**Background**

An orthotics workshop fits people who have lost strength or control in the left hand, for instance after a stroke. It needs a 3D-printed powered hand exoskeleton, worn on the back of the hand, that closes and opens the four long fingers. An armband that feels the forearm muscles bulge (force myography) commands it. About 20 are made a year, each for one wearer.

**Goals**

- Bend the knuckles by at least 45° and the middle joint of the index, middle and ring fingers by at least 70°.
- Close an empty, relaxed hand in 1 s.
- Hold a full cup of 0.5 kg.
- Open a clenched hand: 4.4 N m peak at the drive's output.
- Run for 4 h at a mean of 5 W from its own 7.4 V battery.
- Let the therapist read and change settings on the device.
- Go on over a clenched hand.

**Constraints**

- Mass, with battery and armband: 500 g.
- Height off the back of the hand: at most 100 mm in any position.
- First wearer: thumb 24 mm thick, held still beside the fingers; forearm 280 mm round at the armband.
- Fingers can be stiff, and one may be blocked while the others are free. The force must be limited to suit the wearer, and that limit must not depend on software.
- One touch must take the force away within 0.1 s.
- Risks are judged to ISO 14971.
- Used indoors, dry, at 10 to 35 °C.
- The maker has a small workshop with printers, a sewing machine, a bench for electronics and hand tools. It orders from machine shops, sheet-metal cutters, moulders, foundries, circuit-board assemblers and catalogue suppliers.

## Design

**One drive for four fingers**

The hand must be pushed open as well as pulled shut, and it may be clenched when the device goes on. A glove with tendons loses on both counts: a tendon only pulls, so each finger needs two, and a glove won't go over a fist. I choose bar chains over the back of each finger, with small supports strapped to the phalanges. Bars push and pull, and the straps close round a finger in any position.

Mass decides the number of motors. A standard servo weighs 60 g, the controller with its display about 76 g, and two 18650 cells in their holder 121 g. Four servos would bring that to 437 g and leave 63 g for everything else. One servo turns a cross shaft with four arms instead. The price is that all the fingers move together, and a single blocked finger can take the whole torque. That is my load case for every link.

The servo gives 2.45 N m at 3 A and turns 270°. Arms straight on its output would fall short of 4.4 N m and use only half its travel. Ten teeth driving twenty give 2.45 × 2 × 0.9 = 4.4 N m over 135°, from 45° back to 90° forward of upright.

The arms are 50 mm long. With the arm upright, the chain's highest corner then stands about 90 mm off the skin. A 65 mm arm would reach 105 mm, over the limit, while a 35 mm arm would raise the force at its eye from 88 to 126 N.

**Keeping the gears together**

At stall the teeth press on each other with 2.45 / 0.00633 / cos 22° = 417 N. If only the shaft's ends held that, each printed post would take about 200 N more, and the shaft's 86 mm span would bow by about 0.7 mm. So an aluminium bracket on the servo's own screws holds both gears. The gear's journal runs in a dry 12 × 14 × 6 bush at 417 / (12 × 6) = 5.8 MPa. A 688 ball bearing steadies the pinion's outer end and takes about half the force, against a static rating of 590 N. The bracket is milled, and its pilot and both seats are bored in one holding, because they set the centre distance of 19 mm.

The pinion and the gear are hobbed from quenched and tempered 42CrMo4. Low on the pinion's teeth, where one pair takes the whole 417 N on the gear's 6.6 mm face, their flanks bear about 1,335 MPa at stall. They begin to yield at about 1,340. A gear of 7075-T6 would be 17.5 g lighter, but would bear about 960 MPa and yield at 900. Printed PLA bears about 45 MPa, too little for these teeth. It is too little for the shaft as well: 6 mm square, it twists with 4,400 / (0.208 × 6³) = 98 MPa, so it is 7075-T6 bar. The arms see 88 × 42.5 / 42.7 = 88 MPa where they leave the boss, and are laser-cut from 7075-T6 plate.

**Chains that the bones complete**

Each long bar pair runs from an arm to the first node. From there a drop link reaches down to the proximal support, and middle bars run on to a second node, where drop bars hold the middle support and a bent link the distal one. The little finger leaves out the middle stage. The wearer's bones close these loops. The pins stand above the finger, not on its joints, so the proximal and middle supports have slots: 20 and 14 mm long, for pin travels of ±8.5 and ±5.5 mm. The motion uses ±8 and ±5.

The long bars are worst off with the hand fully open, where arm and bar lie nearly in line: 88 / sin 26° = 201 N on the little finger. With printed PLA at 3 GPa, a pair of plain 3 mm bars 98 mm long buckles at about 110 N. I swell them outward by 1.2 mm between their ends, which brings the pair to an estimated 300 N. They are printed on edge, so that the beads follow the swelling.

The bent link takes an estimated 330 N, and its knee stands 15.3 mm off the line between its pins. That gives 330 × 15.3 / 42.7 = 118 MPa before the corner's own rise, so these links are laser-cut from 7075-T6 too. The other bars are PLA, printed flat and solid. At 20 hands a year printing needs no tools, and a bar can be made to the wearer's length. Pivots are M3 screws with lock nuts, in holes drilled to 3.1 mm, or 3.6 in the arms. Spare holes let a chain be set shorter; the swollen part of a long pair is 12.8 mm wide and needs the M3 × 20 screw, not the × 16.

**What sits on the hand**

One printed platform, 150 × 107 mm, carries the posts, the servo and the boards. The servo's case can run near 55 °C, where PLA softens, so the platform is PETG. Pockets leave a floor of 1.2 mm where the plate bears little. A buttress takes the load from the servo's rear block into the deck.

If the little finger is blocked with the hand fully open, its 201 N tips the platform about its rear edge, and the palm strap holds it with about 120 N on that side. The tape presses on the strip of deck outside its slot with twice that. A strip 2.2 mm wide would see 240 × 21.5 / 12 / 9.2 = 47 MPa at the slot's corners, about what PETG bears. So the deck reaches 4.2 mm past the slot and 7.2 mm past its ends. That gives about 25 MPa, and leaves room for the corners' own rise.

The thumb lies under a printed plate that slopes at 45°, held by two straps. All straps are hook-and-loop tape, cut to length. The battery has its own strap on the forearm, which keeps 121 g off the hand.

The armband is 366 mm long and laps by 86 mm on the 280 mm forearm. Each of its two force-sensitive resistors sits between a stiff backing and a 13 mm dome, on a holder that slides along the band to find the muscle.

**Limiting the force without software**

An Arduino Uno with a keypad display reads the sensors and shows the settings. A separate circuit measures the servo's current and latches its supply off above a limit set by a trimmer. At 1 A the shaft gives 1.47 N m. The same circuit acts when a thermal switch under the servo reaches 50 °C, and 0.05 s after the servo's pulses end. The reset key on the shield is therefore the stop button. A resettable fuse guards against shorts and a lasting stall.

No lead crosses a finger joint. Most of the leads to the conditioning board run in a taped bundle between display and servo, two cable ties take a pull off the plugs, and no two plugs on the conditioning board are alike.

**Assembly and service**

The drive is built on the bench. A 2 mm pin through gear and bracket holds mid-travel while the pinion goes on the centred servo. The drive is set on the platform and its lug screws are tightened last, when the bearing has lined the bracket up. Then come the thumb support and the boards. The shaft goes through the gear, the arms slide on with their finished chains, and set screws in dimples place them. The posts close the ends. To change a chain, pull out the palm strap, which covers the posts' screws, take out the shaft's end screw, take off the post, loosen the set screws and slide the arms off.

**Check against the brief**

- Joint angles: met. Closed, the knuckles stand at 51° (little finger 53°) and the middle joints at 78°.
- Closing in 1 s: 135° at 150°/s is 0.9 s unloaded; to be tested on a relaxed hand.
- Cup of 0.5 kg: to be tested. It needs about 6 N of grip at a friction of 0.4. The lasting torque does 1.47 × 2.36 = 3.5 J over a fingertip path of some 0.14 m, or about 25 N on average. But the thumb lies beside the fingers, not opposite, and the servo has no brake, so the grip goes with the supply. So a length of tape, sewn across the inside of the palm strap and drawn tight round the cup, is there to catch it. It is 313 mm long and laps by some 40 mm round a cup of 85 mm; at the same friction a pull of 2 N in the tape holds 2π × 2 × 0.4 = 5 N. The cup needs a lid; whether a hot drink stays in it has to be tested.
- 4.4 N m peak: missed. Cells and leads add 0.5 Ω to the servo's 2.5 Ω, so full cells drive 2.8 A and give 4.1 N m, and at 7.4 V it is 3.6 N m. The structure is sized for 4.4, but the gears' flanks have nothing to spare there, so they need a wider face or a harder steel. A servo that gives 4.4 N m even on low cells must replace this one, with the trimmer's range ending just above that; the servo's current, mass and speed have to be worked out.
- 4 h: to be tested. 22.2 Wh / 5 W = 4.4 h, but the mean power is an estimate. The controller is rated from 7 V, which the cells fall below before they are empty, so a step-up converter in the conditioning board's circuit gives it 9 V until they are. At 0.1 A that takes about 1 W of the 5.
- Settings on the device: to be tested. The display and keys are there, but the controller's program is still to be written.
- Fitting over a clenched hand: to be tested.
- 500 g: missed. I estimate 596 g; the metal drive and links are part of the excess. A small board with display, keys and stop button must replace the Uno and its shield. That can't save all 96 g, and the stronger servo and the catches add to them: will the buyer accept the rest?
- 100 mm height: met, about 90 mm.
- Thumb and forearm: met; the thumb straps lap by 35 mm.
- Force limit to suit the wearer: missed when one finger is blocked, until the arms have the catches named below.
- Cut-out, and stop in 0.1 s: designed for 0.05 s; to be tested, with the circuit still to be laid out on its board and the ISO 14971 file still to be written.
- Indoor use up to 35 °C: to be tested, with the warmth at the skin.

The weak spots stay open. The distal supports are close to yielding at stall, and must get a thicker section or a stronger material. The proximal and middle pins have only 0.5 mm left at the slot ends, which a shifted strap can use up, so the slots must be longer. With the limit turned right up, one blocked finger takes everything the servo has. So each arm needs a sprung catch that slips at a force set for its finger. That force has to be worked out, and the catches add mass.

**Open points**

The model doesn't have the stronger servo, the small board, the catches, the stronger gear teeth and distal supports, and the longer slots yet.

- Release waits for all of them and for the buyer's answer on the mass.
- It also waits for the cut-out's and the converter's circuits, the controller's program, the ISO 14971 file and the tests above.

design.py (build123d, millimetres) builds the pieces and their assembly, and ends with product, the parts list, where each made piece names the folder of its shop programs. Part 1 of 3:

FILE: design.py
"""Printed hand exoskeleton for the left hand, with a force-myography armband.

One servo turns a cross shaft through two gears; four arms on the shaft work bar chains that are strapped to the fingers.
x points to the fingertips, y to the little finger; the cross shaft lies over the origin."""

import math
from collections import defaultdict, namedtuple

from build123d import *


# ---------------------------------------------------------------- platform
DECK = 33  # the platform's top face over the floor
PLATE = 5
HALF_OUTLINE = [(18, 53.5), (-18, 53.5), (-18, 46), (-64, 46), (-81, 36), (-102, 36), (-102, 41), (-132, 41)]
PALM_SLOT, WRIST_SLOT = (0, 48), (-115, 37.5)  # x and y of the strap slots
SLOT_LENGTH, SLOT_WIDTH = 21.5, 2.6
POST_Y, POST_WIDTH, POST_THICK, POST_HEIGHT = 43, 14, 5, 36
POST_FOOT, POST_FLARE = 20, 10  # the foot spreads against the arms' pull
POST_SEAT, POST_FIT, POST_SCREWS_X, POST_PILOT, POST_PILOT_DEPTH = 2, 0.15, (-4.3, 4.3), 2, 16.5  # each post slides into a pocket, and is screwed from below
POST_PADS = [((-13, 18), (33, 46)), ((-26, 18), (-46, -40.35))]  # as high as the pockets; they spread the posts' moment
# The deck is hollowed under the boards and the shaft, leaves air under the servo, and gives the thermal switch's leads a way: the pockets' x and y
DECK_POCKETS = [((-126, -106), (-28, 27)), ((-39, -19), (12, 24)), ((-12, 8), (6, 30)), ((-28, 8), (-37, -6)), ((-25, -17), (-14, 3.5))]
# The chains' pull bends the deck between the posts and the wrist strap, so the controller's pocket narrows toward the servo
TAPER_POCKET, TAPER_CORNER = [(-120, -20.5), (-92, -20.5), (-42, 14), (-85, 20.5), (-120, 20.5)], 9
POCKET_FLOOR, POCKET_CORNER = 1.2, 3
CLEAR_POST_SCREW, SINK_POST_SCREW = 2.7, 5.2
BLOCK_DEPTH, BLOCK_WIDTH, BLOCK_GAP = 15, 7.5, 0.3  # the servo's two blocks
# The rear block hands the chains' moment to the deck. Under the bundle of leads a buttress sweeps from its top into the deck without a kink,
# and runs on behind the servo's lug as a wing that falls to the deck's middle
BUTTRESS_L, BUTTRESS_TOP, WING_END_H, BUTTRESS_CLEAR = 13, 2.2, 3, 0.8
SERVO_PILOT, BOARD_PILOT = 2.5, 1.9  # for thread-forming screws 2.9 and 2.2
BOSS_D, UNO_BOSS, BOARD_BOSS = 5, 2, 3.4  # board seats
CLEAR_M3, SINK_M3 = 3.4, 6.8
LEAD_IN = 0.4

# ---------------------------------------------------------------- servo (standard size, 25-tooth spline) and gears
SERVO_L, SERVO_W, SERVO_AXIS = 40.4, 20, 10.1  # case; the output's axis from its front end
SERVO_UP, SERVO_DOWN = 10, 26.7  # case above and below the lugs' seat
SERVO_MIDDLE = (-20.5, -0.5)  # the aluminium middle case
SERVO_LUGS, SERVO_LUG_T, SERVO_HOLES, SERVO_HOLE = 54.5, 2.5, (49.5, 10), 4.4
SERVO_COLLAR_D, SERVO_COLLAR, SERVO_STEP_D, SERVO_STEP = 13, 1.6, 16.6, 0.6
SERVO_RIB = (1.4, 2)  # on each lug: width and height
SPLINE_D, SPLINE_ROOT, SPLINE_TEETH, SPLINE_H = 5.9, 5.4, 25, 4
SERVO_Y, SERVO_LEAD = -13.3, -22.7  # the lugs' seat; where the lead leaves, from that seat
SERVO_MID = SERVO_AXIS - SERVO_L / 2
THERMAL_SWITCH, THERMAL_SWITCH_X = (5.4, 2.4, 13.5), -21  # bonded under the middle case, by the motor
MODULE, PRESSURE_ANGLE, BACKLASH = 1.25, 20, 0.1
# The contact ratio is 1.33. The flanks are bare and greased, and bear 1,240 MPa at stall; they begin to yield at 1,340.
PINION_TEETH, PINION_SHIFT, PINION_TIP, PINION_FACE = 10, 0.4, 15.9, 7.6
GEAR_TEETH, GEAR_SHIFT, GEAR_TIP, GEAR_FACE = 20, -0.2, 27, 6.6
BUSH_BORE, BUSH_D, BUSH_L, BUSH_PLAY = 12, 14, 6, 0.05  # ISO 3547 sleeve; it bears 6 MPa at stall
GEAR_HUB_D, GEAR_JOURNAL, GEAR_COLLAR = BUSH_BORE - BUSH_PLAY, BUSH_L, 3.1  # the journal runs in the bush; the collar ends at the ring finger's arm
ROOT_FILLET, TOOTH_CHAMFER = 0.35, 0.2
BEARING_BORE, BEARING_D, BEARING_W, BEARING_RACE = 8, 16, 5, 10.6
HUB_D, SEAT_D = BEARING_BORE + 0.006, BEARING_D - 0.015  # k5 and N7
SHOULDER_D, SHOULDER_H, HEAD_BORE, HEAD_SEAT = 10, 0.3, 6, 1  # the inner ring's shoulder; the centre screw's head is sunk in the hub
NECK_D, NECK_L = 8.9, 2  # the neck holds the spline's seat, and runs free
SPLINE_FIT, SPLINE_PILOT, CHIP_GROOVE_D, CHIP_GROOVE, PINION_HOLE = 0.04, 5.4, 6.2, 0.7, 3.2  # the broached seat
PINION_GAP, GEAR_Y = 0.2, 0.7  # pinion off the servo's collar; the gear's thumb-side face
CENTRES = 19
RATIO = GEAR_TEETH / PINION_TEETH
SERVO_Z = DECK + SERVO_W / 2
SHAFT_Z = SERVO_Z + CENTRES
# An aluminium bracket on the servo's screws bears both gears, so that the teeth's 420 N passes neither the shaft's span, the posts nor the deck
BRACKET_T, BRACKET_FIT, BRACKET_FILLET, LEG_D, CLEAR_SERVO_SCREW = 3.2, 0.2, 3.5, 6.4, 3.1
BRACKET_H, BRACKET_WINDOW = SERVO_W - 2 * BRACKET_FIT, ((-30, -12), 11)
PILOT_D, STEP_RECESS = SERVO_COLLAR_D + 0.06, 0.5  # the servo's collar is its pilot; this, the bearing's seat and the bush's are bored in one set-up
EYE_D, EYE_LIP, EYE_LIP_D, BUSH_PROUD = 17, 0.6, 12.6, 0.4  # the bush stops on the lip, and its end is the gear's thrust face
CRADLE_BORE, CRADLE_GAP_D, CRADLE_FILLET = 16.8, GEAR_TIP + 1, 1.5
CRADLE_WINDOW_D, CRADLE_WINDOW_AT, CRADLE_WINDOW_ANGLES = 14, 13.3, (-12, -40)
# A pin through gear and bracket holds the arms at mid-travel while the pinion is pushed on the centred servo
TIMING_D, TIMING_R, TIMING_WALL = 2, 8.8, 1.5

# ---------------------------------------------------------------- cross shaft and arms
SHAFT, SHAFT_FIT, GEAR_FIT, SHAFT_END_PLAY = 6, 0.2, 0.1, 0.3
SHAFT_LENGTH = 2 * (POST_Y - SHAFT_END_PLAY) - POST_THICK  # between the shoulders
JOURNAL_BORE, JOURNAL_D, JOURNAL_L, JOURNAL_CHAMFER = 4.8, 4.7, POST_THICK + 2 * SHAFT_END_PLAY, 0.3
SHAFT_END, SHAFT_THREAD, SHAFT_DRILLED = SHAFT_LENGTH / 2 + JOURNAL_L, 7.5, 10  # M3 in both ends
SHAFT_LEAD_IN = 7  # the square's corners are chamfered from this diameter
ARM, ARM_T, ARM_BOSS, ARM_EYE, ARM_FLARE, ARM_SPARES = 50, 4, 12, 3.6, 5, (32, 40)
ARM_FILLET, ARM_CORNER, SEAT_RELIEF = 1.5, 0.4, 0.5
SET_SCREW, SET_SCREW_PITCH, SET_SCREW_L, SET_SCREW_TIP = 2, 0.4, 3, 1.5  # a set screw in a dimple places each arm, and lets its chain come off
DIMPLE_D, DIMPLE_RIM, DRILL_POINT = 2.5, 0.1, 118
ARM_INNER, ARM_OUTER = 12.5, 31
LEAN, LEAN_OPEN, LEAN_CLOSED = 32, -45, 90  # the arms, forward of upright: as drawn, and at the ends of their travel

# ---------------------------------------------------------------- finger chains
BAR_W, BAR_T, CORE_T, GAP = 8, 3, 4, 0.2  # paired bars straddle a single, thicker core link
OUTER_T = 2.2  # the pairs outside those are thinner, so that neighbouring fingers' screws stay 2.6 apart
FORK = CORE_T + 2 * GAP
INNER_Y = (FORK + BAR_T) / 2
OUTER_Y = INNER_Y + (BAR_T + OUTER_T) / 2 + GAP
# One blocked finger pushes on its long bars with 200 N. They swell outward between their ends, so that a pair buckles only at 300 N
BELLY, BELLY_ROOT, BELLY_TIP = 1.2, (5, 17), (7, 25)  # from each pivot: where it starts to rise, and where it is full
ROOT_RELIEF, ROOT_RELIEF_L = 0.6, 15  # off each long bar's inner face, so that the chain can lean on its arm
PIVOT, PIVOT_LEAD_IN = 3.1, 0.3  # drilled, and runs on an M3 screw
PIVOT_PLAY = 0.1  # left under the head and the lock nut of a pin that slides
LONG, LONG_INDEX, MIDDLE, MIDDLE_INDEX, DROP = 98, 90, 37, 35, 32
BENT_KNEE, BENT_LITTLE_KNEE, LITTLE_BAR_T, KNEE_FILLET, BENT_CORNER = (31, -10), (42, -15), 2, 3, 0.8
LONG_SPARES, SPARE = (10, 19, 28, 37), 15  # spare holes for other hands
BASE_W, BASE_H, UPRIGHT_H, CHEEK = 18, 12.5, 15, 3
CHEEK_FALL = (20, 4)  # a proximal support's cheeks fall toward the fingertip, clear of the long bars in a fist
PROXIMAL_L, SUPPORT_L, LUG_L = 31, 20, 10
PROXIMAL_SLOT, MEDIAL_SLOT, PIN_SLOT_H = 20, 14, 3.4
ARCH_W, ARCH_H = 15, 5
PASSAGE_L, PASSAGE_H, PASSAGE_DOWN = 17, 3, 11.8  # the strap's passage, below the pin
DISTAL_PASSAGE_H, LUG_FILLET = 2.4, 2.5  # a distal support's short lug stands on the passage's roof, which is thicker there, and has a rounded root
PROXIMAL_WALL, HOLLOW_CORNER = 1.3, 0.6  # the lightly loaded proximal supports are hollow round the passage

# Slope of each link (positive: its front end down) and the slide of each slotted support.
Pose = namedtuple("Pose", "long drop proximal proximal_slide middle drop_pair medial medial_slide bent distal")
Finger = namedtuple("Finger", "name y spread pose")
FINGERS = [
    Finger("index", -ARM_OUTER, -5, Pose(22, -18, 0, 3, 1, -12, 0, 1, 0, 0)),
    Finger("middle", -ARM_INNER, 0, Pose(19.5, -6, 0, -2, -3, 7, 0, 2, 7, 0)),
    Finger("ring", ARM_INNER, 0, Pose(19.5, -6, 0, -2, -3, 7, 0, 2, 7, 0)),
    Finger("little", ARM_OUTER, 7, Pose(19, 4, 0, -1, 0, 0, 0, 0, 1, 0)),
]
# On the hand, by the arms' lean: the index finger, the middle and ring fingers, the little finger.
# Closed, the index finger is bent 51 degrees at the knuckle, 78 at the middle joint and 8 at the end joint; straps and skin give under 1 mm at any support.
WORN = {
    -45: (Pose(15, -2, 2, 8, 3, -5, 4, 5, 4, 6), Pose(16, -3, 2, 8, 3, -4, 5, 5, 4, 6), Pose(19, 0, 0, -1, 0, 0, 0, 0, 0, 0)),
    0: (Pose(31, 23, 13, 0, 24, 12, 35, -1, 31, 38), Pose(31, 22, 13, 0, 24, 12, 35, -1, 31, 38), Pose(38, 43, 10, 4, 0, 0, 0, 0, 19, 33)),
    45: (Pose(46, 78, 29, 0, 49, 44, 78, -5, 70, 84), Pose(45, 77, 29, 1, 51, 44, 78, -5, 70, 84), Pose(55, 92, 29, 4, 0, 0, 0, 0, 52, 85)),
    90: (Pose(60, 132, 51, -8, 85, 100, 129, -5, 123, 137), Pose(57, 128, 51, -8, 90, 99, 129, -5, 123, 137), Pose(66, 138, 53, -8, 0, 0, 0, 0, 105, 143)),
}
WORN_SPREAD = 4  # the outer chains' spread on the hand

# ---------------------------------------------------------------- thumb support
THUMB_X, THUMB_L, THUMB_W, THUMB_T, THUMB_SLOPE = -69, 121, 35, 4.4, 45
THUMB_EDGE = (-62, 28.5)  # y and z of the plate's upper outer edge
THUMB_TAB_L, THUMB_TAB_Y, THUMB_TAB_T = 35, -35, 4
THUMB_RIB_T, THUMB_RIBS = 3.6, [(6, 59, 24), (3.4, 90, 30)]  # under the plate's upper edge, and on past the first slot: width, length and taper
THUMB_POCKETS = [((-66, -38), (-32, -10)), ((-66, -20), (-32, -19)), ((15, 49), (-25, -9))]  # in the underside, where the plate bears little: x and y
THUMB_SCREWS = [(-60, -40.5), (-41, -40.5)]
THUMB_STRAPS_X, THUMB_SLOTS = (2, 36), (5, 29)  # slots: down the plate from its upper edge

# ---------------------------------------------------------------- hook-and-loop tape
TAPE_T, TAPE_W, FINGER_TAPE_W = 0.8, 20, 16  # low-profile tape
LAP, TIGHT = TAPE_T + 0.1, 1.5 * TAPE_T  # from layer to layer; the tightest bend
LOOP = 24.5  # a finger loop's depth
ON_FLOOR, UNDER_DECK, OVER_DECK = TAPE_T / 2, DECK - PLATE - TAPE_T / 2 - 0.1, DECK + TAPE_T / 2 + 0.3
BATTERY_Z, PAD_L, PAD_W, PAD_Y = 23, 82, 25, -7
BATTERY_LOOP = BATTERY_Z - 1.5 * TAPE_T
# A strap is a straight length of tape. As it lies: its width, and the corners (y, z, radius) of its middle line.
Strap = namedtuple("Strap", "width corners")
FINGER_SIDE = BASE_W / 2 + 1.25
FINGER_STRAP = Strap(FINGER_TAPE_W, [(FINGER_SIDE - LAP, 12 - LOOP, 0), (FINGER_SIDE - LAP, LAP - LOOP, 8 - LAP), (-FINGER_SIDE, LAP - LOOP, 8), (-FINGER_SIDE, 0, TIGHT),
                                     (FINGER_SIDE, 0, TIGHT), (FINGER_SIDE, -LOOP, 8), (-7, -LOOP, 0)])
INDEX_STRAP = Strap(FINGER_TAPE_W, [(1, LAP - LOOP, 0), (-23, LAP - LOOP, 7), (-23, -7, 7), (-12, 0, 5), (FINGER_SIDE, 0, TIGHT), (FINGER_SIDE, -LOOP, 8), (-18, -LOOP, 0)])


def deck_strap(slot_y, left, right, radii, floor=ON_FLOOR):
    """A loop round the limb that dives through one slot of the platform and rises through the other."""
    low, top_left, top_right = radii
    return Strap(TAPE_W, [(20, floor + LAP, 0), (left, floor + LAP, low), (left, OVER_DECK, top_left), (-slot_y, OVER_DECK, TIGHT), (-slot_y, UNDER_DECK, TIGHT),
                          (slot_y, UNDER_DECK, TIGHT), (slot_y, OVER_DECK, TIGHT), (right, OVER_DECK, top_right), (right, floor, 15), (-20, floor, 0)])


PALM_STRAP = deck_strap(PALM_SLOT[1], -55, 69, (9, 1.5, 15), ON_FLOOR + LAP)  # the cup strap's end lies under it
WRIST_STRAP = deck_strap(WRIST_SLOT[1], -73, 55, (14, 15, 13))
# Sewn across the inside of the palm strap's lower run, with both ends laid back toward the wrist; they are drawn tight round a cup
CUP_SEAM = ON_FLOOR + 2 * LAP + TAPE_T  # it lies on the palm strap's upper layer
CUP_STRAP = Strap(TAPE_W, [(-12, ON_FLOOR + LAP, 0), (-100, ON_FLOOR + LAP, TIGHT), (-100, CUP_SEAM + 1, TIGHT), (-24, CUP_SEAM + 1, 8), (-14, CUP_SEAM, 8),
                           (12, CUP_SEAM, TIGHT), (12, ON_FLOOR, TIGHT), (-98, ON_FLOOR, 0)])
BATTERY_STRAP = Strap(TAPE_W + 2, [(20, ON_FLOOR + LAP, 0), (-54, ON_FLOOR + LAP, 8), (-54, BATTERY_LOOP, 8), (65, BATTERY_LOOP, 9), (65, ON_FLOOR, 9), (-20, ON_FLOOR, 0)])
# Across the thumb plate: down its slope, and out of its outer face. The spare end curls inside the empty loop; round a thumb of 24 the ends lap by 35.
THUMB_KEEL, THUMB_CURL, OVER_THUMB = (16.4, -22.6), -6.5, TAPE_T / 2 + 0.2  # the loop's lowest corner; the curl's run under the plate; the run over it
THUMB_STRAP = Strap(TAPE_W, [(14, -15.5, 0), (THUMB_SLOTS[0], THUMB_CURL, TIGHT), (THUMB_SLOTS[1], THUMB_CURL, TIGHT), (THUMB_KEEL[0], THUMB_KEEL[1] + 2 * LAP, 3.4),
                             (THUMB_SLOTS[0], -8.8, 3), (THUMB_SLOTS[0], OVER_THUMB, TIGHT), (THUMB_SLOTS[1], OVER_THUMB, TIGHT), (THUMB_SLOTS[1], -10, 4), (*THUMB_KEEL, 5), (THUMB_SLOTS[0] + 1, -12.2, 0)])

# ---------------------------------------------------------------- controller (Arduino Uno R3) and keypad shield, from the Uno's corner
PITCH, PIN, PIN_GRIP, PCB = 2.54, 0.64, 0.6, 1.6  # a socket's contact springs close a little tighter than the pin
UNO_AT = (-115.5, -26.7, DECK + UNO_BOSS)
UNO_OUTLINE = [(0, 0), (66, 0), (66, 2.5), (68.6, 5.1), (68.6, 37.9), (66, 40.4), (66, 51.8), (64.5, 53.3), (0, 53.3)]
UNO_HOLES = [(14, 2.5), (15.2, 50.8), (66, 7.6), (66, 35.6)]
UNO_ROWS, UNO_ICSP_AT, UNO_RESET_AT = (2.54, 50.8), (64.9, 27.9), (6.3, 49.2)
UNO_SOCKETS = [(27.94, 0, 8), (50.8, 0, 6), (18.8, 1, 10), (45.72, 1, 8)]  # first pin's x, row, pins
SHIELD_HEADERS = [(33.02, 0, 6), (50.8, 0, 6), (23.88, 1, 8), (45.72, 1, 8)]
SOCKET_H, HEADER_H = 8.5, 2.5
SHIELD_Z = PCB + SOCKET_H + HEADER_H
SHIELD_OUTLINE = [(-11.5, -3.5), (66, -3.5), (66, 2.5), (68.5, 5), (68.5, 48), (62.5, 55.2), (-11.5, 55.2)]
LCD_AT, LCD_SIZE, LCD_HOLES, LCD_BEZEL, LCD_VIEW, LCD_FRONT = (28.5, 27.2), (80, 36), (75, 31), (71.3, 24.3), (64.5, 16), 7.6
LCD_PINS, LCD_PIN_AT, LCD_HOLE, LCD_PAD, BACKLIGHT = 16, (-32, LCD_HOLES[1] / 2), 2.8, 4.8, (3, 13, 3.4)
SOLDER_D, SOLDER_H = 1.9, 0.9
KEYS = [(-6, 2.5), (2.2, 2.5), (11.8, 6), (11.8, -0.3), (20.8, 2.5), (28.6, 2.5)]
KEY, KEY_H = 6, 3.5
TRIMMER_AT, LAMP_AT, ICSP_AT = (-2.5, 51.5), (37.6, 7.2), (7.5, 51.3)
POWER_PINS, ANALOG_PINS, SIGNAL_PINS = (33.02, 6), (53.34, 5), (45.72, 7)  # angled headers: first pin's x, pins
SIDE_ROW, SIGNAL_ROW, PLUG_L = -2.2, 53.9, 14

# ---------------------------------------------------------------- conditioning board, about its middle
BOARD_AT, BOARD_SIZE, BOARD_HOLE, GRID_HOLE = (-28.7, 23.5, DECK + BOARD_BOSS), (36, 40), 2.5, 1
BOARD_SCREWS = [(x, y) for x in (-15, 12) for y in (-17, 17)]
BOARD_GRID = [(x + PITCH * i, PITCH * k) for x, columns, rows in ((13.7, 2, range(-5, 6)), (13.7 - PITCH, 1, range(3, 6))) for i in range(columns) for k in rows]  # unused holes of the perforated board
Series = namedtuple("Series", "name pitch end sides high plug_top pin hole amps grams")  # end and sides: the socket's body about its pins; grams: a pin
XH, VH = Series("XH", 2.5, 2.45, (-3.4, 2.35), 7, 9.8, PIN, 1, 3, 0.12), Series("VH", 3.96, 1.95, (-4.8, 3.7), 9.4, 16.5, 1.14, 1.7, 10, 0.35)
Socket = namedtuple("Socket", "series x y turn pins")  # x and y of pin 1
SOCKETS = {"Controller lead": Socket(XH, -9.8, -15, 0, 7), "Servo": Socket(XH, -7.8, -7.4, 0, 3), "Battery": Socket(VH, -9.6, 15.5, 0, 2), "Armband": Socket(XH, 0, 9, 90, 4),
           "Thermal": Socket(XH, -14.6, 4.7, 90, 2)}

# ---------------------------------------------------------------- battery box (2 x 18650) and armband
BOX_X, BOX_L, BOX_W, BOX_H, BOX_WALL, LID_T = -197, 92, 43, 22, 1.6, 1.8
CELL_D, CELL_L, CELL_Y, CONTACT_T, CONTACT_SPRING = 18.4, 68, 9.6, 0.4, 4.5  # protected cells
CELL_Z, BAY_REAR = BOX_WALL + CELL_D / 2, BOX_WALL - BOX_L / 2
BAY_FRONT = BAY_REAR + CELL_L + CONTACT_SPRING + 2 * CONTACT_T
SWITCH_Y, SWITCH_TRAVEL, BOX_LEADS = 8, 3, (-7, -CELL_Y)
BOX_TAPE, BOX_TAPE_T = [(33, 1), (33, 14), (-14, 14), (-22, 1)], 0.3  # a strip along the thumb side: x and z
BAND_AT, BAND_TURN, BAND_L, BAND_POINT = (-241, -191), 2.5, 366, 18
# The band is a hook tape, its hooks on the sensors' side, and a loop tape, its loops outward; they are sewn together in the middle, and their ends close on each other.
BAND_LAP = (132, 168)
HOOK_TAPE = Strap(TAPE_W, [(0, 0, 0), (BAND_LAP[0] - 10, 0, 8), (BAND_LAP[0] - 2, -TAPE_T, 8), (BAND_LAP[1], -TAPE_T, 0)])
SENSORS = (104, 196)  # along the band
HOLDER, HOLDER_FLOOR, HOLDER_GRIP = 24, 1.2, 0.2  # the tape's pile is squeezed by the grip
HOLDER_H = 2 * HOLDER_FLOOR + TAPE_T
BACKING_D, BACKING_T, FSR_D, FSR_T, FSR_TAIL, DOME_D, DOME_H = 19, 1, 18.3, 0.5, (7.6, 16), 13, 4.6
SENSOR_PLUG, BOOT_D, BOOT_L, SLEEVE_L = (8, 14, 3.2), 3.1, 4, 19

# ---------------------------------------------------------------- wiring
JUMPER, SERVO_WIRE, BATTERY_WIRE, SENSOR_LEAD, THERMAL_WIRE = 1.3, 1.2, 1.5, 2.4, 1
BUNDLE_X, BUNDLE_Z, BUNDLE_Y, BUNDLE_BORE = -39.5, 59.5, (-47, -17), 9.4
TIE_W, TIE_T, SADDLE_W, SADDLE_L, SADDLE_ROOF = 2.5, 1, 3, 6, 1.4  # two cable ties take a pull off the plugs
BUNDLE_SADDLE, PAIR_SADDLE = (-36.5, -31, SERVO_W), (-99, 30, 2.6)  # x, y and height over the deck
PAIR_TAPE_AT, PAIR_TAPE_L = (-76, 54, 47), 14
COIL_AT, COIL_TAPE_AT, COIL_TAPE_BORE, COIL_TAPE_L = (-185, -90), (-156.5, -97, 8.5), 12.5, 10  # the spare length of the sensor leads
SPLICE_AT, SPLICE_TURN, SPLICE_L, CORE_WIRE = (-149, -127, 6.5), 60, 8, 1  # where the flexor lead's sheath ends

ON_BASE = (Align.CENTER, Align.CENTER, Align.MIN)
UP, DOWN, AHEAD, BACK, LEFT, RIGHT = (0, 0, 1), (0, 0, -1), (1, 0, 0), (-1, 0, 0), (0, 1, 0), (0, -1, 0)


# ================================================================ features that several pieces share
def block(x, y, z, mode=Mode.ADD):
    """A box between the given pairs of coordinates."""
    with Locations((sum(x) / 2, sum(y) / 2, sum(z) / 2)):
        Box(abs(x[1] - x[0]), abs(y[1] - y[0]), abs(z[1] - z[0]), mode=mode)


def pockets(spans):
    """Rounded rectangles between pairs of coordinates."""
    for x, y in spans:
        with Locations((sum(x) / 2, sum(y) / 2)):
            RectangleRounded(x[1] - x[0], y[1] - y[0], POCKET_CORNER)


def bore_tool(d, length, mouth, depth):
    """What a hole along z takes away, centred, with a lead-in at both ends."""
    half = [(0, 0), (d / 2, 0), (d / 2, length / 2 - depth), (mouth / 2, length / 2), (0, length / 2)]
    with BuildPart() as tool:
        with BuildSketch(Plane.XZ):
            Polygon(*half, align=None)
            mirror(about=Plane.XZ)
        revolve(axis=Axis.Z)
    return tool.part


def pivot_tool(length, d=PIVOT):
    return bore_tool(d, length, d + 2 * PIVOT_LEAD_IN, PIVOT_LEAD_IN)


def polar(radius, angle):
    return radius * math.cos(angle), radius * math.sin(angle)


def spur_outline(teeth, shift, tip_d):
    """Involute teeth, the first on +x."""
    alpha = math.radians(PRESSURE_ANGLE)
    base, tip, root = MODULE * teeth / 2 * math.cos(alpha), tip_d / 2, MODULE * (teeth / 2 + shift - 1.25)
    involute = lambda a: math.tan(a) - a
    at_base = (math.pi / 2 + 2 * shift * math.tan(alpha) - BACKLASH / MODULE) / teeth + involute(alpha)
    flank = [(r, at_base - involute(math.acos(base / r))) for r in (base + (tip - base) * (k / 5) ** 1.5 for k in range(6))]
    step = 2 * math.pi / teeth
    with BuildSketch() as outline:
        with BuildLine():
            for a in (k * step for k in range(teeth)):
                for side in (-1, 1):
                    Line(polar(root, a + side * at_base), polar(base, a + side * at_base))
                    Spline(*[polar(r, a + side * half) for r, half in flank])
                ThreePointArc(polar(tip, a - flank[-1][1]), polar(tip, a), polar(tip, a + flank[-1][1]))
                ThreePointArc(polar(root, a + at_base), polar(root, a + step / 2), polar(root, a + step - at_base))
        make_face()
        fillet([v for v in outline.vertices() if math.hypot(v.X, v.Y) < root + 0.01], ROOT_FILLET)
    return outline.sketch


def spline_outline(play=0):
    """The servo's 25-tooth spline."""
    return [polar(((SPLINE_ROOT if k % 2 else SPLINE_D) + play) / 2, k * math.pi / SPLINE_TEETH) for k in range(2 * SPLINE_TEETH)]


def grid(size):
    return [(i * size[0] / 2, k * size[1] / 2) for i in (-1, 1) for k in (-1, 1)]


# ================================================================ platform, thumb support, drive
SERVO_SCREWS = [(SERVO_MID + x, SERVO_W / 2 + z) for x, z in grid(SERVO_HOLES)]  # x, and height over the deck
UNO_SEATS = [(UNO_AT[0] + x, UNO_AT[1] + y) for x, y in UNO_HOLES]
BOARD_SEATS = [(BOARD_AT[0] + x, BOARD_AT[1] + y) for x, y in BOARD_SCREWS]
POST_SCREWS = [(x, side * POST_Y) for side in (-1, 1) for x in POST_SCREWS_X]
POST_BORE = SHAFT_Z - DECK  # over the post's foot


def make_platform():
    """Its top face is z = 0."""
    half, mouth = POST_FOOT / 2 + POST_FIT, POST_PADS[0][1][1]
    pocket = [(half, POST_Y - POST_THICK / 2 - POST_FIT), (half, mouth - 2 * LEAD_IN), (half + 2 * LEAD_IN, mouth)]
    back = SERVO_MID - SERVO_L / 2 - BLOCK_GAP - BLOCK_WIDTH  # of the rear block
    with BuildPart() as platform:
        with BuildSketch():
            Polygon(*HALF_OUTLINE, *[(x, -y) for x, y in reversed(HALF_OUTLINE)], align=None)
            with Locations(*[(x, side * y) for x, y in (PALM_SLOT, WRIST_SLOT) for side in (-1, 1)]):
                RectangleRounded(SLOT_LENGTH, SLOT_WIDTH, 0.6, mode=Mode.SUBTRACT)
        extrude(amount=-PLATE)
        chamfer(platform.faces().sort_by(Axis.Z)[0].outer_wire().edges(), LEAD_IN)  # the skin side
        for x, y in POST_PADS:
            block(x, y, (0, POST_SEAT))
        with BuildSketch():  # the posts' pockets, open outward
            Polygon(*pocket, *[(-x, y) for x, y in reversed(pocket)], align=None)
            mirror(about=Plane.XZ)
        extrude(amount=POST_SEAT, dir=UP, mode=Mode.SUBTRACT)
        with BuildSketch(Plane.XY.offset(POCKET_FLOOR - PLATE)) as hollows:
            Polygon(*TAPER_POCKET, align=None)
            fillet(hollows.vertices().sort_by(Axis.X)[2:], TAPER_CORNER)
            pockets(DECK_POCKETS)
        extrude(amount=PLATE - POCKET_FLOOR, mode=Mode.SUBTRACT)
        with Locations(*[Location((x, y, -PLATE), (180, 0, 0)) for x, y in POST_SCREWS]):
            CounterSinkHole(CLEAR_POST_SCREW / 2, SINK_POST_SCREW / 2, PLATE, 90)
        for (x, y, height), turn in ((BUNDLE_SADDLE, 90), (PAIR_SADDLE, 0)):
            with Locations(Location((x, y, 0), (0, 0, turn))):
                Box(SADDLE_L, SADDLE_W, height, align=ON_BASE)
                with Locations((0, 0, height - SADDLE_ROOF - TIE_T - 0.2)):
                    Box(TIE_W + 0.4, SADDLE_W, TIE_T + 0.2, align=ON_BASE, mode=Mode.SUBTRACT)
        with Locations(*[(SERVO_MID + side * (SERVO_L / 2 + BLOCK_GAP + BLOCK_WIDTH / 2), SERVO_Y - BLOCK_DEPTH / 2) for side in (-1, 1)]):
            Box(BLOCK_WIDTH, BLOCK_DEPTH, SERVO_W, align=ON_BASE)
        for length, reach in ((BUTTRESS_L, -BLOCK_DEPTH), (BUTTRESS_L - BUTTRESS_CLEAR, -SERVO_Y)):  # the buttress, and its wing
            with BuildSketch(Plane.XZ.offset(-SERVO_Y)), Locations((back - BUTTRESS_L, 0)):
                Rectangle(length, SERVO_W, align=Align.MIN)
                with Locations((0, SERVO_W)):
                    Ellipse(BUTTRESS_L - BUTTRESS_TOP, SERVO_W, mode=Mode.SUBTRACT)
            extrude(amount=reach, dir=LEFT)
        with BuildSketch(Plane.YZ.offset(back)):  # the wing falls toward the deck's middle
            Polygon((SERVO_Y, SERVO_W), (0, WING_END_H), (0, SERVO_W), align=None)
        extrude(amount=BUTTRESS_L, dir=BACK, mode=Mode.SUBTRACT)
        with Locations(*[Location((x, SERVO_Y, z), (-90, 0, 0)) for x, z in SERVO_SCREWS]):
            Hole(SERVO_PILOT / 2, 10)
        for seats, height in ((UNO_SEATS, UNO_BOSS), (BOARD_SEATS, BOARD_BOSS)):
            with Locations(*seats):
                Cylinder(BOSS_D / 2, height, align=ON_BASE)
            with Locations(*[(x, y, height) for x, y in seats]):
                Hole(BOARD_PILOT / 2, 5.6)
        with Locations(*[Location((x, y, -PLATE), (180, 0, 0)) for x, y in THUMB_SCREWS], Location((THUMB_SCREWS[0][0], -THUMB_SCREWS[0][1], -PLATE), (180, 0, 0))):
            CounterSinkHole(CLEAR_M3 / 2, SINK_M3 / 2, PLATE, 90)
    return platform.part


def make_post():
    """Flat in XY, its foot on the x axis; its inner face is on top."""
    side = [(POST_FOOT / 2, 0), (POST_FOOT / 2, POST_SEAT), (POST_WIDTH / 2, POST_FLARE), (POST_WIDTH / 2, POST_HEIGHT)]
    with BuildPart() as post:
        with BuildSketch():
            Polygon(*side, *[(-x, y) for x, y in reversed(side)], align=None)
        extrude(amount=POST_THICK / 2, both=True)
        chamfer(post.faces().sort_by(Axis.Y)[-1].edges() + post.faces().sort_by(Axis.Y)[0].edges(), 0.3)
        with Locations((0, POST_BORE, POST_THICK / 2)):
            CounterSinkHole(JOURNAL_BORE / 2, JOURNAL_BORE / 2 + PIVOT_LEAD_IN, POST_THICK, 90)
        with Locations(*[Location((x, 0, 0), (90, 0, 0)) for x in POST_SCREWS_X]):
            Hole(POST_PILOT / 2, POST_PILOT_DEPTH)
    return post.part


# The thumb plate's own frame: x along the hand, y up its slope from the upper edge, z out of its outer face.
THUMB_FRAME = Pos(0, *THUMB_EDGE) * Rot(THUMB_SLOPE, 0, 0)


def in_thumb_frame(x, y, z):
    return (THUMB_FRAME.inverse() * Pos(x, y, z)).position


def make_thumb_support():
    edge, tab_top = -HALF_OUTLINE[2][1] - 0.5, DECK + THUMB_TAB_T
    neck = [tuple(in_thumb_frame(0, y, z))[1:] for y, z in ((edge - 1, tab_top), (THUMB_TAB_Y, tab_top), (THUMB_TAB_Y, DECK), (edge, DECK), (edge, DECK - 2))]
    under = -THUMB_T - THUMB_RIB_T
    with BuildPart() as support:
        block((THUMB_X, THUMB_X + THUMB_L), (-THUMB_W, 0), (-THUMB_T, 0))
        with BuildSketch(Plane.YZ.offset(THUMB_X)):
            Polygon((0, under), (0, 0), *neck, align=None)
        extrude(amount=THUMB_TAB_L, dir=(1, 0, 0))
        for width, length, taper in THUMB_RIBS:
            with BuildSketch(Plane.XZ):
                Polygon((THUMB_X, under), (THUMB_X + length - taper, under), (THUMB_X + length, -THUMB_T), (THUMB_X, -THUMB_T), align=None)
            extrude(amount=width, dir=(0, -1, 0))
        with BuildSketch():
            with Locations(*[(x, -down) for x in THUMB_STRAPS_X for down in THUMB_SLOTS]):
                RectangleRounded(SLOT_LENGTH, SLOT_WIDTH, 0.6)
        extrude(amount=-THUMB_T, mode=Mode.SUBTRACT)
        with BuildSketch(Plane.XY.offset(-THUMB_T)):
            pockets(THUMB_POCKETS)
        extrude(amount=THUMB_T - POCKET_FLOOR, mode=Mode.SUBTRACT)
        with Locations(*[THUMB_FRAME.inverse() * Pos(x, y, tab_top) for x, y in THUMB_SCREWS]):
            Hole(CLEAR_M3 / 2, THUMB_TAB_T)
    return support.part


SPLINE_SEAT = SPLINE_H - PINION_GAP
TIMING_HOLE = polar(TIMING_R, math.radians((LEAN_OPEN + LEAN_CLOSED) / 2))  # in the gear; it lies straight over the shaft at mid-travel
BRACKET_SCREWS = [(x, z - SERVO_W / 2) for x, z in SERVO_SCREWS]
DIMPLE_SLOPE = math.tan(math.radians(90 - DRILL_POINT / 2))
SET_SCREW_SUNK = DIMPLE_RIM + (DIMPLE_D - SET_SCREW_TIP) / 2 * DIMPLE_SLOPE  # its tip, under the shaft's face


HUB_H = SHOULDER_H + BEARING_W
# Heights along the servo's output, from the lugs' seat.
PINION_AT = SERVO_UP + SERVO_COLLAR + PINION_GAP + NECK_L
BRACKET_BACK = SERVO_UP + BRACKET_FIT
BRACKET_FACE = BRACKET_BACK + BRACKET_T
BUSH_AT = BRACKET_FACE + BUSH_PROUD - BUSH_L
BEARING_AT = PINION_AT + PINION_FACE + SHOULDER_H
CRADLE_TOP = BEARING_AT + BEARING_W
GEAR_AXIS, BRACKET_PIN = (0, -CENTRES), (0, -CENTRES - TIMING_R)
CRADLE_WINDOWS = [polar(CRADLE_WINDOW_AT, math.radians(angle)) for angle in CRADLE_WINDOW_ANGLES]


def eye_outline():
    """Round the bush, and drawn out to a point for the timing pin."""
    with BuildSketch() as eye:
        with Locations(GEAR_AXIS):
            Circle(EYE_D / 2)
            Rectangle(EYE_D / 2, EYE_D / 2, rotation=-135, align=Align.MIN)
        fillet(eye.vertices().sort_by(Axis.Y)[0], TIMING_D / 2 + TIMING_WALL)
    return eye.sketch


def bracket_outline():
    eye = eye_outline()
    with BuildSketch() as outline:
        with Locations((SERVO_MID, 0)):
            RectangleRounded(SERVO_HOLES[0] + 2 * BRACKET_FILLET, BRACKET_H, BRACKET_FILLET)
        Rectangle(EYE_D, CENTRES, align=(Align.CENTER, Align.MAX))
        add(eye)
        fillet([v for v in outline.vertices() if abs(abs(v.X) - EYE_D / 2) + abs(v.Y + BRACKET_H / 2) < 0.01], BRACKET_FILLET)
    return outline.sketch


def bracket_window():
    x, width = BRACKET_WINDOW
    with BuildSketch() as window:
        with Locations((sum(x) / 2, 0)):
            RectangleRounded(x[1] - x[0], width, BRACKET_FILLET)
    return window.sketch


def cradle_outline():
    """Its lower front corner is filled, under the window."""
    with BuildSketch() as outline:
        Circle(BRACKET_H / 2)
        Rectangle(BRACKET_H / 2, BRACKET_H / 2, align=Align.MIN)
        fillet(outline.vertices().sort_by(Axis((0, 0, 0), (1, 1, 0)))[-1], CRADLE_FILLET)
    return outline.sketch


def make_gear_bracket():
    """In the servo's frame: the output along z, the lugs' seat on z = 0, the cross shaft toward -y."""
    plate, window, eye, cradle = bracket_outline(), bracket_window(), eye_outline(), cradle_outline()
    with BuildPart() as bracket:
        with BuildSketch(Plane.XY.offset(BRACKET_FACE)):
            add(cradle)
            Circle(SEAT_D / 2, mode=Mode.SUBTRACT)
            with Locations(GEAR_AXIS):
                Circle(CRADLE_GAP_D / 2, mode=Mode.SUBTRACT)
        extrude(amount=CRADLE_TOP - BRACKET_FACE)
        with BuildSketch(Plane.XY.offset(BRACKET_FACE)):  # room for the pinion's teeth, and the window
            Circle(CRADLE_BORE / 2)
            with Locations(*CRADLE_WINDOWS):
                Circle(CRADLE_WINDOW_D / 2)
        extrude(amount=BEARING_AT - BRACKET_FACE, mode=Mode.SUBTRACT)
        with BuildSketch(Plane.XY.offset(BRACKET_BACK)):
            add(plate)
            add(window, mode=Mode.SUBTRACT)
        extrude(amount=BRACKET_T)
        with BuildSketch(Plane.XY.offset(BRACKET_BACK)):
            add(eye)
        extrude(amount=BUSH_AT - EYE_LIP - BRACKET_BACK)
        with Locations(*[(x, y, SERVO_LUG_T) for x, y in BRACKET_SCREWS]):
            Cylinder(LEG_D / 2, BRACKET_BACK - SERVO_LUG_T, align=ON_BASE)
            Hole(CLEAR_SERVO_SCREW / 2)
        with Locations(Location((0, 0, BRACKET_BACK), (180, 0, 0))):
            CounterBoreHole(PILOT_D / 2, SERVO_STEP_D / 2 + BRACKET_FIT, STEP_RECESS, BRACKET_T)
        with Locations((*GEAR_AXIS, BRACKET_FACE)):
            CounterBoreHole(EYE_LIP_D / 2, BUSH_D / 2, BRACKET_FACE - BUSH_AT)
        with Locations(BRACKET_PIN):
            Hole(TIMING_D / 2)
        for at, d, turn in (((0, 0, CRADLE_TOP), SEAT_D, 0), ((*GEAR_AXIS, BRACKET_FACE), BUSH_D, 0), ((0, 0, BRACKET_BACK + STEP_RECESS), PILOT_D, 180)):
            with Locations(Location(at, (turn, 0, 0))):  # lead-ins
                Cone(d / 2 - 1, d / 2 + PIVOT_LEAD_IN, 1 + PIVOT_LEAD_IN, align=(Align.CENTER, Align.CENTER, Align.MAX), mode=Mode.SUBTRACT)
    return bracket.part


def gear_blank(d, face):
    with BuildPart() as blank:
        Cylinder(d / 2, face, align=ON_BASE)
        chamfer(blank.edges().filter_by(GeomType.CIRCLE), TOOTH_CHAMFER)
    return blank.part


def make_pinion():
    """The teeth stand on z = 0, with the bearing's hub over them and the neck under them."""
    teeth, blank = spur_outline(PINION_TEETH, PINION_SHIFT, PINION_TIP + 0.1), gear_blank(PINION_TIP, PINION_FACE)
    with BuildPart() as pinion:
        extrude(teeth, amount=PINION_FACE)
        add(blank, mode=Mode.INTERSECT)
        with Locations((0, 0, PINION_FACE)):
            Cylinder(SHOULDER_D / 2, SHOULDER_H, align=ON_BASE)
            Cylinder(HUB_D / 2, HUB_H, align=ON_BASE)
        chamfer(pinion.faces().sort_by(Axis.Z)[-1].edges(), PIVOT_LEAD_IN)
        with Locations((0, 0, PINION_FACE + HUB_H)):
            Hole(HEAD_BORE / 2, HUB_H - HEAD_SEAT)
        with Locations((0, 0, -NECK_L)):
            Cylinder(NECK_D / 2, NECK_L, align=ON_BASE)
        chamfer(pinion.faces().sort_by(Axis.Z)[0].edges(), TOOTH_CHAMFER)
        with BuildSketch(Plane.XY.offset(-NECK_L)):
            Polygon(*spline_outline(SPLINE_FIT), align=None)
        extrude(amount=SPLINE_SEAT, mode=Mode.SUBTRACT)
        with Locations((0, 0, SPLINE_SEAT - NECK_L - CHIP_GROOVE)):
            Cylinder(CHIP_GROOVE_D / 2, CHIP_GROOVE, align=ON_BASE, mode=Mode.SUBTRACT)
        with Locations((0, 0, -NECK_L)):
            Cone(SPLINE_PILOT / 2 + LEAD_IN, SPLINE_PILOT / 2, LEAD_IN, align=ON_BASE, mode=Mode.SUBTRACT)
        Hole(PINION_HOLE / 2)
    return pinion.part


def make_gear():
    """The teeth stand on z = 0, with the journal over them and the collar under them."""
    teeth, blank = spur_outline(GEAR_TEETH, GEAR_SHIFT, GEAR_TIP + 0.1), gear_blank(GEAR_TIP, GEAR_FACE)
    side, length = SHAFT + GEAR_FIT, GEAR_COLLAR + GEAR_FACE + GEAR_JOURNAL
    with BuildPart() as gear:
        extrude(teeth, amount=GEAR_FACE)
        add(blank, mode=Mode.INTERSECT)
        with Locations((0, 0, -GEAR_COLLAR)):
            Cylinder(GEAR_HUB_D / 2, length, align=ON_BASE)
        chamfer(gear.faces().sort_by(Axis.Z)[0].edges() + gear.faces().sort_by(Axis.Z)[-1].edges(), PIVOT_LEAD_IN)
        Box(side, side, 2 * length, mode=Mode.SUBTRACT)
        with Locations((0, 0, GEAR_FACE + GEAR_JOURNAL)):
            CounterSinkHole(side / 2 - 0.1, side / 2 + LEAD_IN, GEAR_JOURNAL, 90)
        with Locations(TIMING_HOLE):
            Hole(TIMING_D / 2)
    return gear.part


def make_cross_shaft():
    """Along z; the dimples lie in its -y face."""
    half = [(0, 0), (SHAFT, 0), (SHAFT, SHAFT_LENGTH / 2 - SHAFT + SHAFT_LEAD_IN / 2), (SHAFT_LEAD_IN / 2, SHAFT_LENGTH / 2), (JOURNAL_D / 2, SHAFT_LENGTH / 2),
            (JOURNAL_D / 2, SHAFT_END - JOURNAL_CHAMFER), (JOURNAL_D / 2 - JOURNAL_CHAMFER, SHAFT_END), (0, SHAFT_END)]
    with BuildPart() as shaft:
        with BuildSketch(Plane.XZ):
            Polygon(*half, align=None)
            mirror(about=Plane.XZ)
        revolve(axis=Axis.Z)
        Box(SHAFT, SHAFT, 2 * SHAFT_END, mode=Mode.INTERSECT)
        with Locations(Location((0, 0, SHAFT_END)), Location((0, 0, -SHAFT_END), (180, 0, 0))):
            Hole(1.5, SHAFT_THREAD)  # M3
            Hole(1.25, SHAFT_DRILLED)
        with Locations(*[Location((0, -SHAFT / 2, finger.y), (-90, 0, 0)) for finger in FINGERS]):
            Cylinder(DIMPLE_D / 2, DIMPLE_RIM, align=ON_BASE, mode=Mode.SUBTRACT)
            with Locations((0, 0, DIMPLE_RIM)):
                Cone(DIMPLE_D / 2, 0, DIMPLE_D / 2 * DIMPLE_SLOPE, align=ON_BASE, mode=Mode.SUBTRACT)
    return shaft.part

def arm_outline():
    side = SHAFT + SHAFT_FIT
    with BuildSketch() as outline:
        Rectangle(ARM_BOSS, ARM_BOSS)
        Rectangle(ARM + BAR_W / 2, BAR_W, align=(Align.MIN, Align.CENTER))
        fillet([v for v in outline.vertices() if abs(v.X - ARM_BOSS / 2) + abs(abs(v.Y) - BAR_W / 2) < 0.01], ARM_FILLET)
        fillet([v for v in outline.vertices() if abs(v.Y) > ARM_BOSS / 2 - 0.01 or v.X > ARM], ARM_CORNER)
        Rectangle(side, side, mode=Mode.SUBTRACT)
        with GridLocations(side, side, 2, 2):
            Circle(SEAT_RELIEF, mode=Mode.SUBTRACT)
    return outline.sketch


def make_arm():
    outline, spare, eye = arm_outline(), pivot_tool(ARM_T, ARM_EYE), bore_tool(ARM_EYE, ARM_T, ARM_FLARE, (ARM_FLARE - ARM_EYE) / 2)
    with BuildPart() as arm:
        extrude(outline, amount=ARM_T / 2, both=True)
        with Locations(*[(x, 0) for x in ARM_SPARES]):
            add(spare, mode=Mode.SUBTRACT)
        with Locations((ARM, 0)):
            add(eye, mode=Mode.SUBTRACT)  # flared, so that the chain follows the finger's spread
        with Locations(Location((0, ARM_BOSS / 2, 0), (-90, 0, 0))):
            Hole(SET_SCREW / 2, ARM_BOSS / 2)  # M2
    return arm.part


# ================================================================ links: flat in XY, the first pivot at the origin
def straight_link(length, thick, spares=()):
    hole = pivot_tool(thick)
    with BuildPart() as link:
        with Locations((length / 2, 0)):
            Box(length + BAR_W, BAR_W, thick)
        with Locations(*[(x, 0) for x in (0, *spares, length)]):
            add(hole, mode=Mode.SUBTRACT)
    return link.part


def bent_holes(knee):
    return [(0, 0), tuple(Vector(knee).normalized() * SPARE)[:2], (knee[0], -DROP)]


def bent_outline(knee):
    half, way = BAR_W / 2, Vector(knee).normalized()
    across, mitre = Vector(-way.Y, way.X) * half, Vector(half, half * (1 + way.Y) / way.X)
    with BuildSketch() as outline:
        Polygon(-way * half - across, Vector(knee) - mitre, (knee[0] - half, -DROP - half), (knee[0] + half, -DROP - half), Vector(knee) + mitre, -way * half + across, align=None)
        inside, *corners = outline.vertices().sort_by_distance(Vector(knee) - mitre)
        fillet(corners, BENT_CORNER)
        fillet(outline.vertices().sort_by_distance(inside)[0], KNEE_FILLET)
    return outline.sketch


def bent_link(knee, thick):
    outline, hole = bent_outline(knee), pivot_tool(thick)
    with BuildPart() as link:
        extrude(outline, amount=thick / 2, both=True)
        with Locations(*bent_holes(knee)):
            add(hole, mode=Mode.SUBTRACT)
    return link.part


def long_bar(length):
    """Its inner face is on top."""
    top, full, thin = BAR_T / 2, pivot_tool(BAR_T), pivot_tool(BAR_T - ROOT_RELIEF)
    root, tip = -BAR_W / 2, length + BAR_W / 2
    belly = [(BELLY_ROOT[0], -top), (BELLY_ROOT[1], -top - BELLY), (length - BELLY_TIP[1], -top - BELLY), (length - BELLY_TIP[0], -top)]
    with BuildPart() as bar:
        with BuildSketch(Plane.XZ):
            Polygon((root, -top), *belly, (tip, -top), (tip, top), (ROOT_RELIEF_L + 2, top), (ROOT_RELIEF_L, top - ROOT_RELIEF), (root, top - ROOT_RELIEF), align=None)
        extrude(amount=BAR_W / 2, both=True)
        for x, z, pivot in ((0, -ROOT_RELIEF / 2, thin), (length, 0, full)):
            with Locations((x, 0, z)):
                add(pivot, mode=Mode.SUBTRACT)
        with Locations(*[(x, 0) for x in LONG_SPARES]):
            Hole(PIVOT / 2)
    return bar.part


def make_long_bar():
    return long_bar(LONG)


def make_index_long_bar():
    return long_bar(LONG_INDEX)


def make_middle_bar():
    return straight_link(MIDDLE, OUTER_T)


def make_index_middle_bar():
    return straight_link(MIDDLE_INDEX, OUTER_T)


def make_drop_link():
    return straight_link(DROP, CORE_T, [DROP / 2])


def make_drop_bar():
    return straight_link(DROP, BAR_T, [DROP / 2])


def make_bent_link():
    return bent_link(BENT_KNEE, CORE_T)


def make_little_bent_bar():
    return bent_link(BENT_LITTLE_KNEE, LITTLE_BAR_T)


# ================================================================ finger supports: the pin lies along y through the origin
FORK_W, LITTLE_LUG_W = FORK + 2 * CHEEK, 2 * (OUTER_Y - GAP) - OUTER_T


def finger_support(length, upright_l, upright_w, forked, slot):
    top, hole = -UPRIGHT_H / 2, pivot_tool(upright_w)
    arch_r = (ARCH_W**2 / 4 + ARCH_H**2) / (2 * ARCH_H)
    with BuildPart() as support:
        with BuildSketch(Plane.YZ) as base:
            with Locations((0, top - BASE_H / 2)):
                Rectangle(BASE_W, BASE_H)
            with Locations((0, top - BASE_H + ARCH_H - arch_r)):
                Circle(arch_r, mode=Mode.SUBTRACT)  # sits on the phalanx
        extrude(amount=length / 2, both=True)
        fillet(support.edges().filter_by(Axis.X).group_by(Axis.Z)[0], 0.6)
        with Locations((0, 0, -PASSAGE_DOWN - PASSAGE_H / 2)):
            Box(PASSAGE_L, BASE_W, PASSAGE_H if slot else DISTAL_PASSAGE_H, align=ON_BASE, mode=Mode.SUBTRACT)
        Box(upright_l, upright_w, UPRIGHT_H)
        if not slot:
            fillet([e for e in support.edges().filter_by(Axis.Y) if abs(e.center().Z - top) + abs(abs(e.center().X) - upright_l / 2) < 0.01], LUG_FILLET)
        if forked:
            Box(length, FORK, UPRIGHT_H, mode=Mode.SUBTRACT)
            chamfer([e for e in support.edges().filter_by(Axis.X).group_by(Axis.Z)[-1] if abs(e.center().Y) < FORK / 2 + 0.1], LEAD_IN)
        if forked and slot:
            with BuildSketch(Plane.XZ):
                with Locations((upright_l / 2, -top)):
                    Polygon((0, 0), (-CHEEK_FALL[0], 0), (0, -CHEEK_FALL[1]), align=None)
            extrude(amount=upright_w, both=True, mode=Mode.SUBTRACT)
            with BuildSketch(Plane.YZ) as hollow:
                add(base.sketch_local)
                offset(amount=-PROXIMAL_WALL, kind=Kind.INTERSECTION)
                fillet(hollow.vertices(), HOLLOW_CORNER)
            extrude(amount=length / 2 - PROXIMAL_WALL, both=True, mode=Mode.SUBTRACT)
        if slot:
            Box(slot, upright_w, PIN_SLOT_H, mode=Mode.SUBTRACT)
        else:
            add(hole, rotation=(90, 0, 0), mode=Mode.SUBTRACT)
    return support.part


def make_proximal_support():
    return finger_support(PROXIMAL_L, PROXIMAL_L, FORK_W, True, PROXIMAL_SLOT)


def make_medial_support():
    return finger_support(SUPPORT_L, SUPPORT_L, CORE_T, False, MEDIAL_SLOT)


def make_distal_support():
    return finger_support(SUPPORT_L, LUG_L, FORK_W, True, 0)


def make_little_distal_support():
    return finger_support(SUPPORT_L, LUG_L, LITTLE_LUG_W, False, 0)


# ================================================================ straps and armband
def tape_loop(strap):
    """The tape as it lies, its width along x."""
    with BuildPart() as loop:
        with BuildLine(Plane.YZ) as path:
            FilletPolyline(*[c[:2] for c in strap.corners], radius=[c[2] for c in strap.corners[1:-1]])
        with BuildSketch(Plane(path.line @ 0, x_dir=(1, 0, 0), z_dir=path.line % 0)):
            Rectangle(strap.width, TAPE_T)
        sweep(path=path.line)
    return loop.part


def make_finger_strap():
    return tape_loop(FINGER_STRAP)


def make_index_strap():
    return tape_loop(INDEX_STRAP)


def make_thumb_strap():
    return tape_loop(THUMB_STRAP)


def make_palm_strap():
    return tape_loop(PALM_STRAP)


def make_wrist_strap():
    return tape_loop(WRIST_STRAP)


def make_cup_strap():
    return tape_loop(CUP_STRAP)


def make_battery_strap():
    return tape_loop(BATTERY_STRAP)


def flat_tape(outline):
    with BuildPart() as tape:
        with BuildSketch():
            Polygon(*outline, align=None)
        extrude(amount=TAPE_T)
    return tape.part


PAD_OUTLINE = [(-PAD_W / 2, -PAD_L / 2), (PAD_W / 2, -PAD_L / 2), (PAD_W / 2, PAD_L / 2), (-PAD_W / 2, PAD_L / 2)]
LOOP_TAPE_OUTLINE = [(BAND_LAP[0], -TAPE_W / 2), (BAND_L - BAND_POINT, -TAPE_W / 2), (BAND_L, TAPE_W / 2), (BAND_LAP[0], TAPE_W / 2)]


def make_battery_pad():
    return flat_tape(PAD_OUTLINE)


def make_armband_hook_tape():
    return tape_loop(HOOK_TAPE)


def make_armband_loop_tape():
    return flat_tape(LOOP_TAPE_OUTLINE)


def make_sensor_holder():
    with BuildPart() as holder:
        with BuildSketch(Plane.YZ):
            with Locations((0, HOLDER_H / 2)):
                RectangleRounded(HOLDER, HOLDER_H, 0.8)
                Rectangle(TAPE_W - HOLDER_GRIP, TAPE_T - HOLDER_GRIP, mode=Mode.SUBTRACT)  # grips the band, and can be shifted along it
        extrude(amount=HOLDER / 2, both=True)
    return holder.part


def make_sensor_backing():
    with BuildPart() as backing:
        with BuildSketch():
            Circle(BACKING_D / 2)
            Rectangle(FSR_TAIL[0] + 1, FSR_TAIL[1] - 2, align=(Align.CENTER, Align.MIN))
        extrude(amount=BACKING_T)
    return backing.part


def make_sensor_dome():
    rim = 0.8
    with BuildPart() as dome:
        with BuildSketch(Plane.XZ):
            with BuildLine():
                Polyline((0, DOME_H), (0, 0), (DOME_D / 2, 0), (DOME_D / 2, rim))
                TangentArc((0, DOME_H), (DOME_D / 2, rim), tangent=(1, 0))
            make_face()
        revolve(axis=Axis.Z)
    return dome.part


def socket_pins(socket):
    """A socket's pins on the conditioning board."""
    return [tuple(Vector(socket.x, socket.y) + Vector(socket.series.pitch * k, 0).rotate(Axis.Z, socket.turn))[:2] for k in range(socket.pins)]


def make_conditioning_board():
    with BuildPart() as board:
        with BuildSketch():
            Rectangle(*BOARD_SIZE)
            with Locations(*BOARD_SCREWS):
                Circle(BOARD_HOLE / 2, mode=Mode.SUBTRACT)
            with Locations(*BOARD_GRID):
                Circle(GRID_HOLE / 2, mode=Mode.SUBTRACT)
            for socket in SOCKETS.values():
                with Locations(*socket_pins(socket)):
                    Circle(socket.series.hole / 2, mode=Mode.SUBTRACT)
        extrude(amount=PCB)
    return board.part


# ================================================================ bought: fasteners
def cross_head_screw(d, length, head_d, head_h, point):
    with BuildPart() as screw:
        with BuildSketch(Plane.XZ):
            with BuildLine():
                Polyline((0.28 * head_d, head_h), (0, head_h), (0, -length), (d / 2 - 0.45 * point, -length), (d / 2, point - length), (d / 2, 0), (head_d / 2, 0), (head_d / 2, 0.45 * head_h))
                RadiusArc((head_d / 2, 0.45 * head_h), (0.28 * head_d, head_h), -0.6 * head_h)
            make_face()
        revolve(axis=Axis.Z)
        with BuildSketch(Plane.XY.offset(head_h)):
            Rectangle(d, d / 4)
            Rectangle(d / 4, d)
        extrude(amount=-0.6 * head_h, mode=Mode.SUBTRACT)
    return screw.part


def make_pan_screw(length):  # ISO 7045 M3
    return cross_head_screw(3, length, 5.6, 2.4, 0.4)


def make_servo_screw():  # thread-forming, 2.9 x 22
    return cross_head_screw(2.9, 22, 5.6, 2.4, 2.3)


def make_set_screw():  # ISO 4026 M2 x 3
    with BuildPart() as screw:
        with Locations((0, 0, -SET_SCREW_L)):
            Cylinder(SET_SCREW / 2, SET_SCREW_L, align=ON_BASE)
        chamfer(screw.faces().sort_by(Axis.Z)[0].edges(), (SET_SCREW - SET_SCREW_TIP) / 2)
        with BuildSketch():
            RegularPolygon(0.45, 6, major_radius=False)
        extrude(amount=-1.2, mode=Mode.SUBTRACT)
    return screw.part


def make_post_screw():  # countersunk, thread-forming, 2.5 x 20
    with BuildPart() as screw:
        with BuildSketch(Plane.XZ):
            Polygon((0, -20), (0.1, -20), (1.25, -17), (1.25, -1.25), (2.5, 0), (0, 0), align=None)
        revolve(axis=Axis.Z)
        with BuildSketch():
            Rectangle(2.5, 0.6)
            Rectangle(0.6, 2.5)
        extrude(amount=-0.9, mode=Mode.SUBTRACT)
    return screw.part


def make_board_screw():
    return cross_head_screw(2.2, 6.5, 4.2, 1.8, 1.8)


def make_thumb_support_screw():  # ISO 10642 M3 x 14
    with BuildPart() as screw:
        with BuildSketch(Plane.XZ):
            Polygon((0, -14), (1.2, -14), (1.5, -13.7), (1.5, -1.86), (3.36, 0), (0, 0), align=None)
        revolve(axis=Axis.Z)
        with BuildSketch():
            RegularPolygon(1, 6, major_radius=False)
        extrude(amount=-1.2, mode=Mode.SUBTRACT)
    return screw.part


def make_lock_nut():  # ISO 10511 M3
    with BuildPart() as nut:
        with BuildSketch():
            RegularPolygon(2.75, 6, major_radius=False)
        extrude(amount=2.4)
        Cylinder(2.6, 4, align=ON_BASE)
        chamfer(nut.faces().sort_by(Axis.Z)[-1].edges(), 0.4)
        Hole(1.5)
    return nut.part
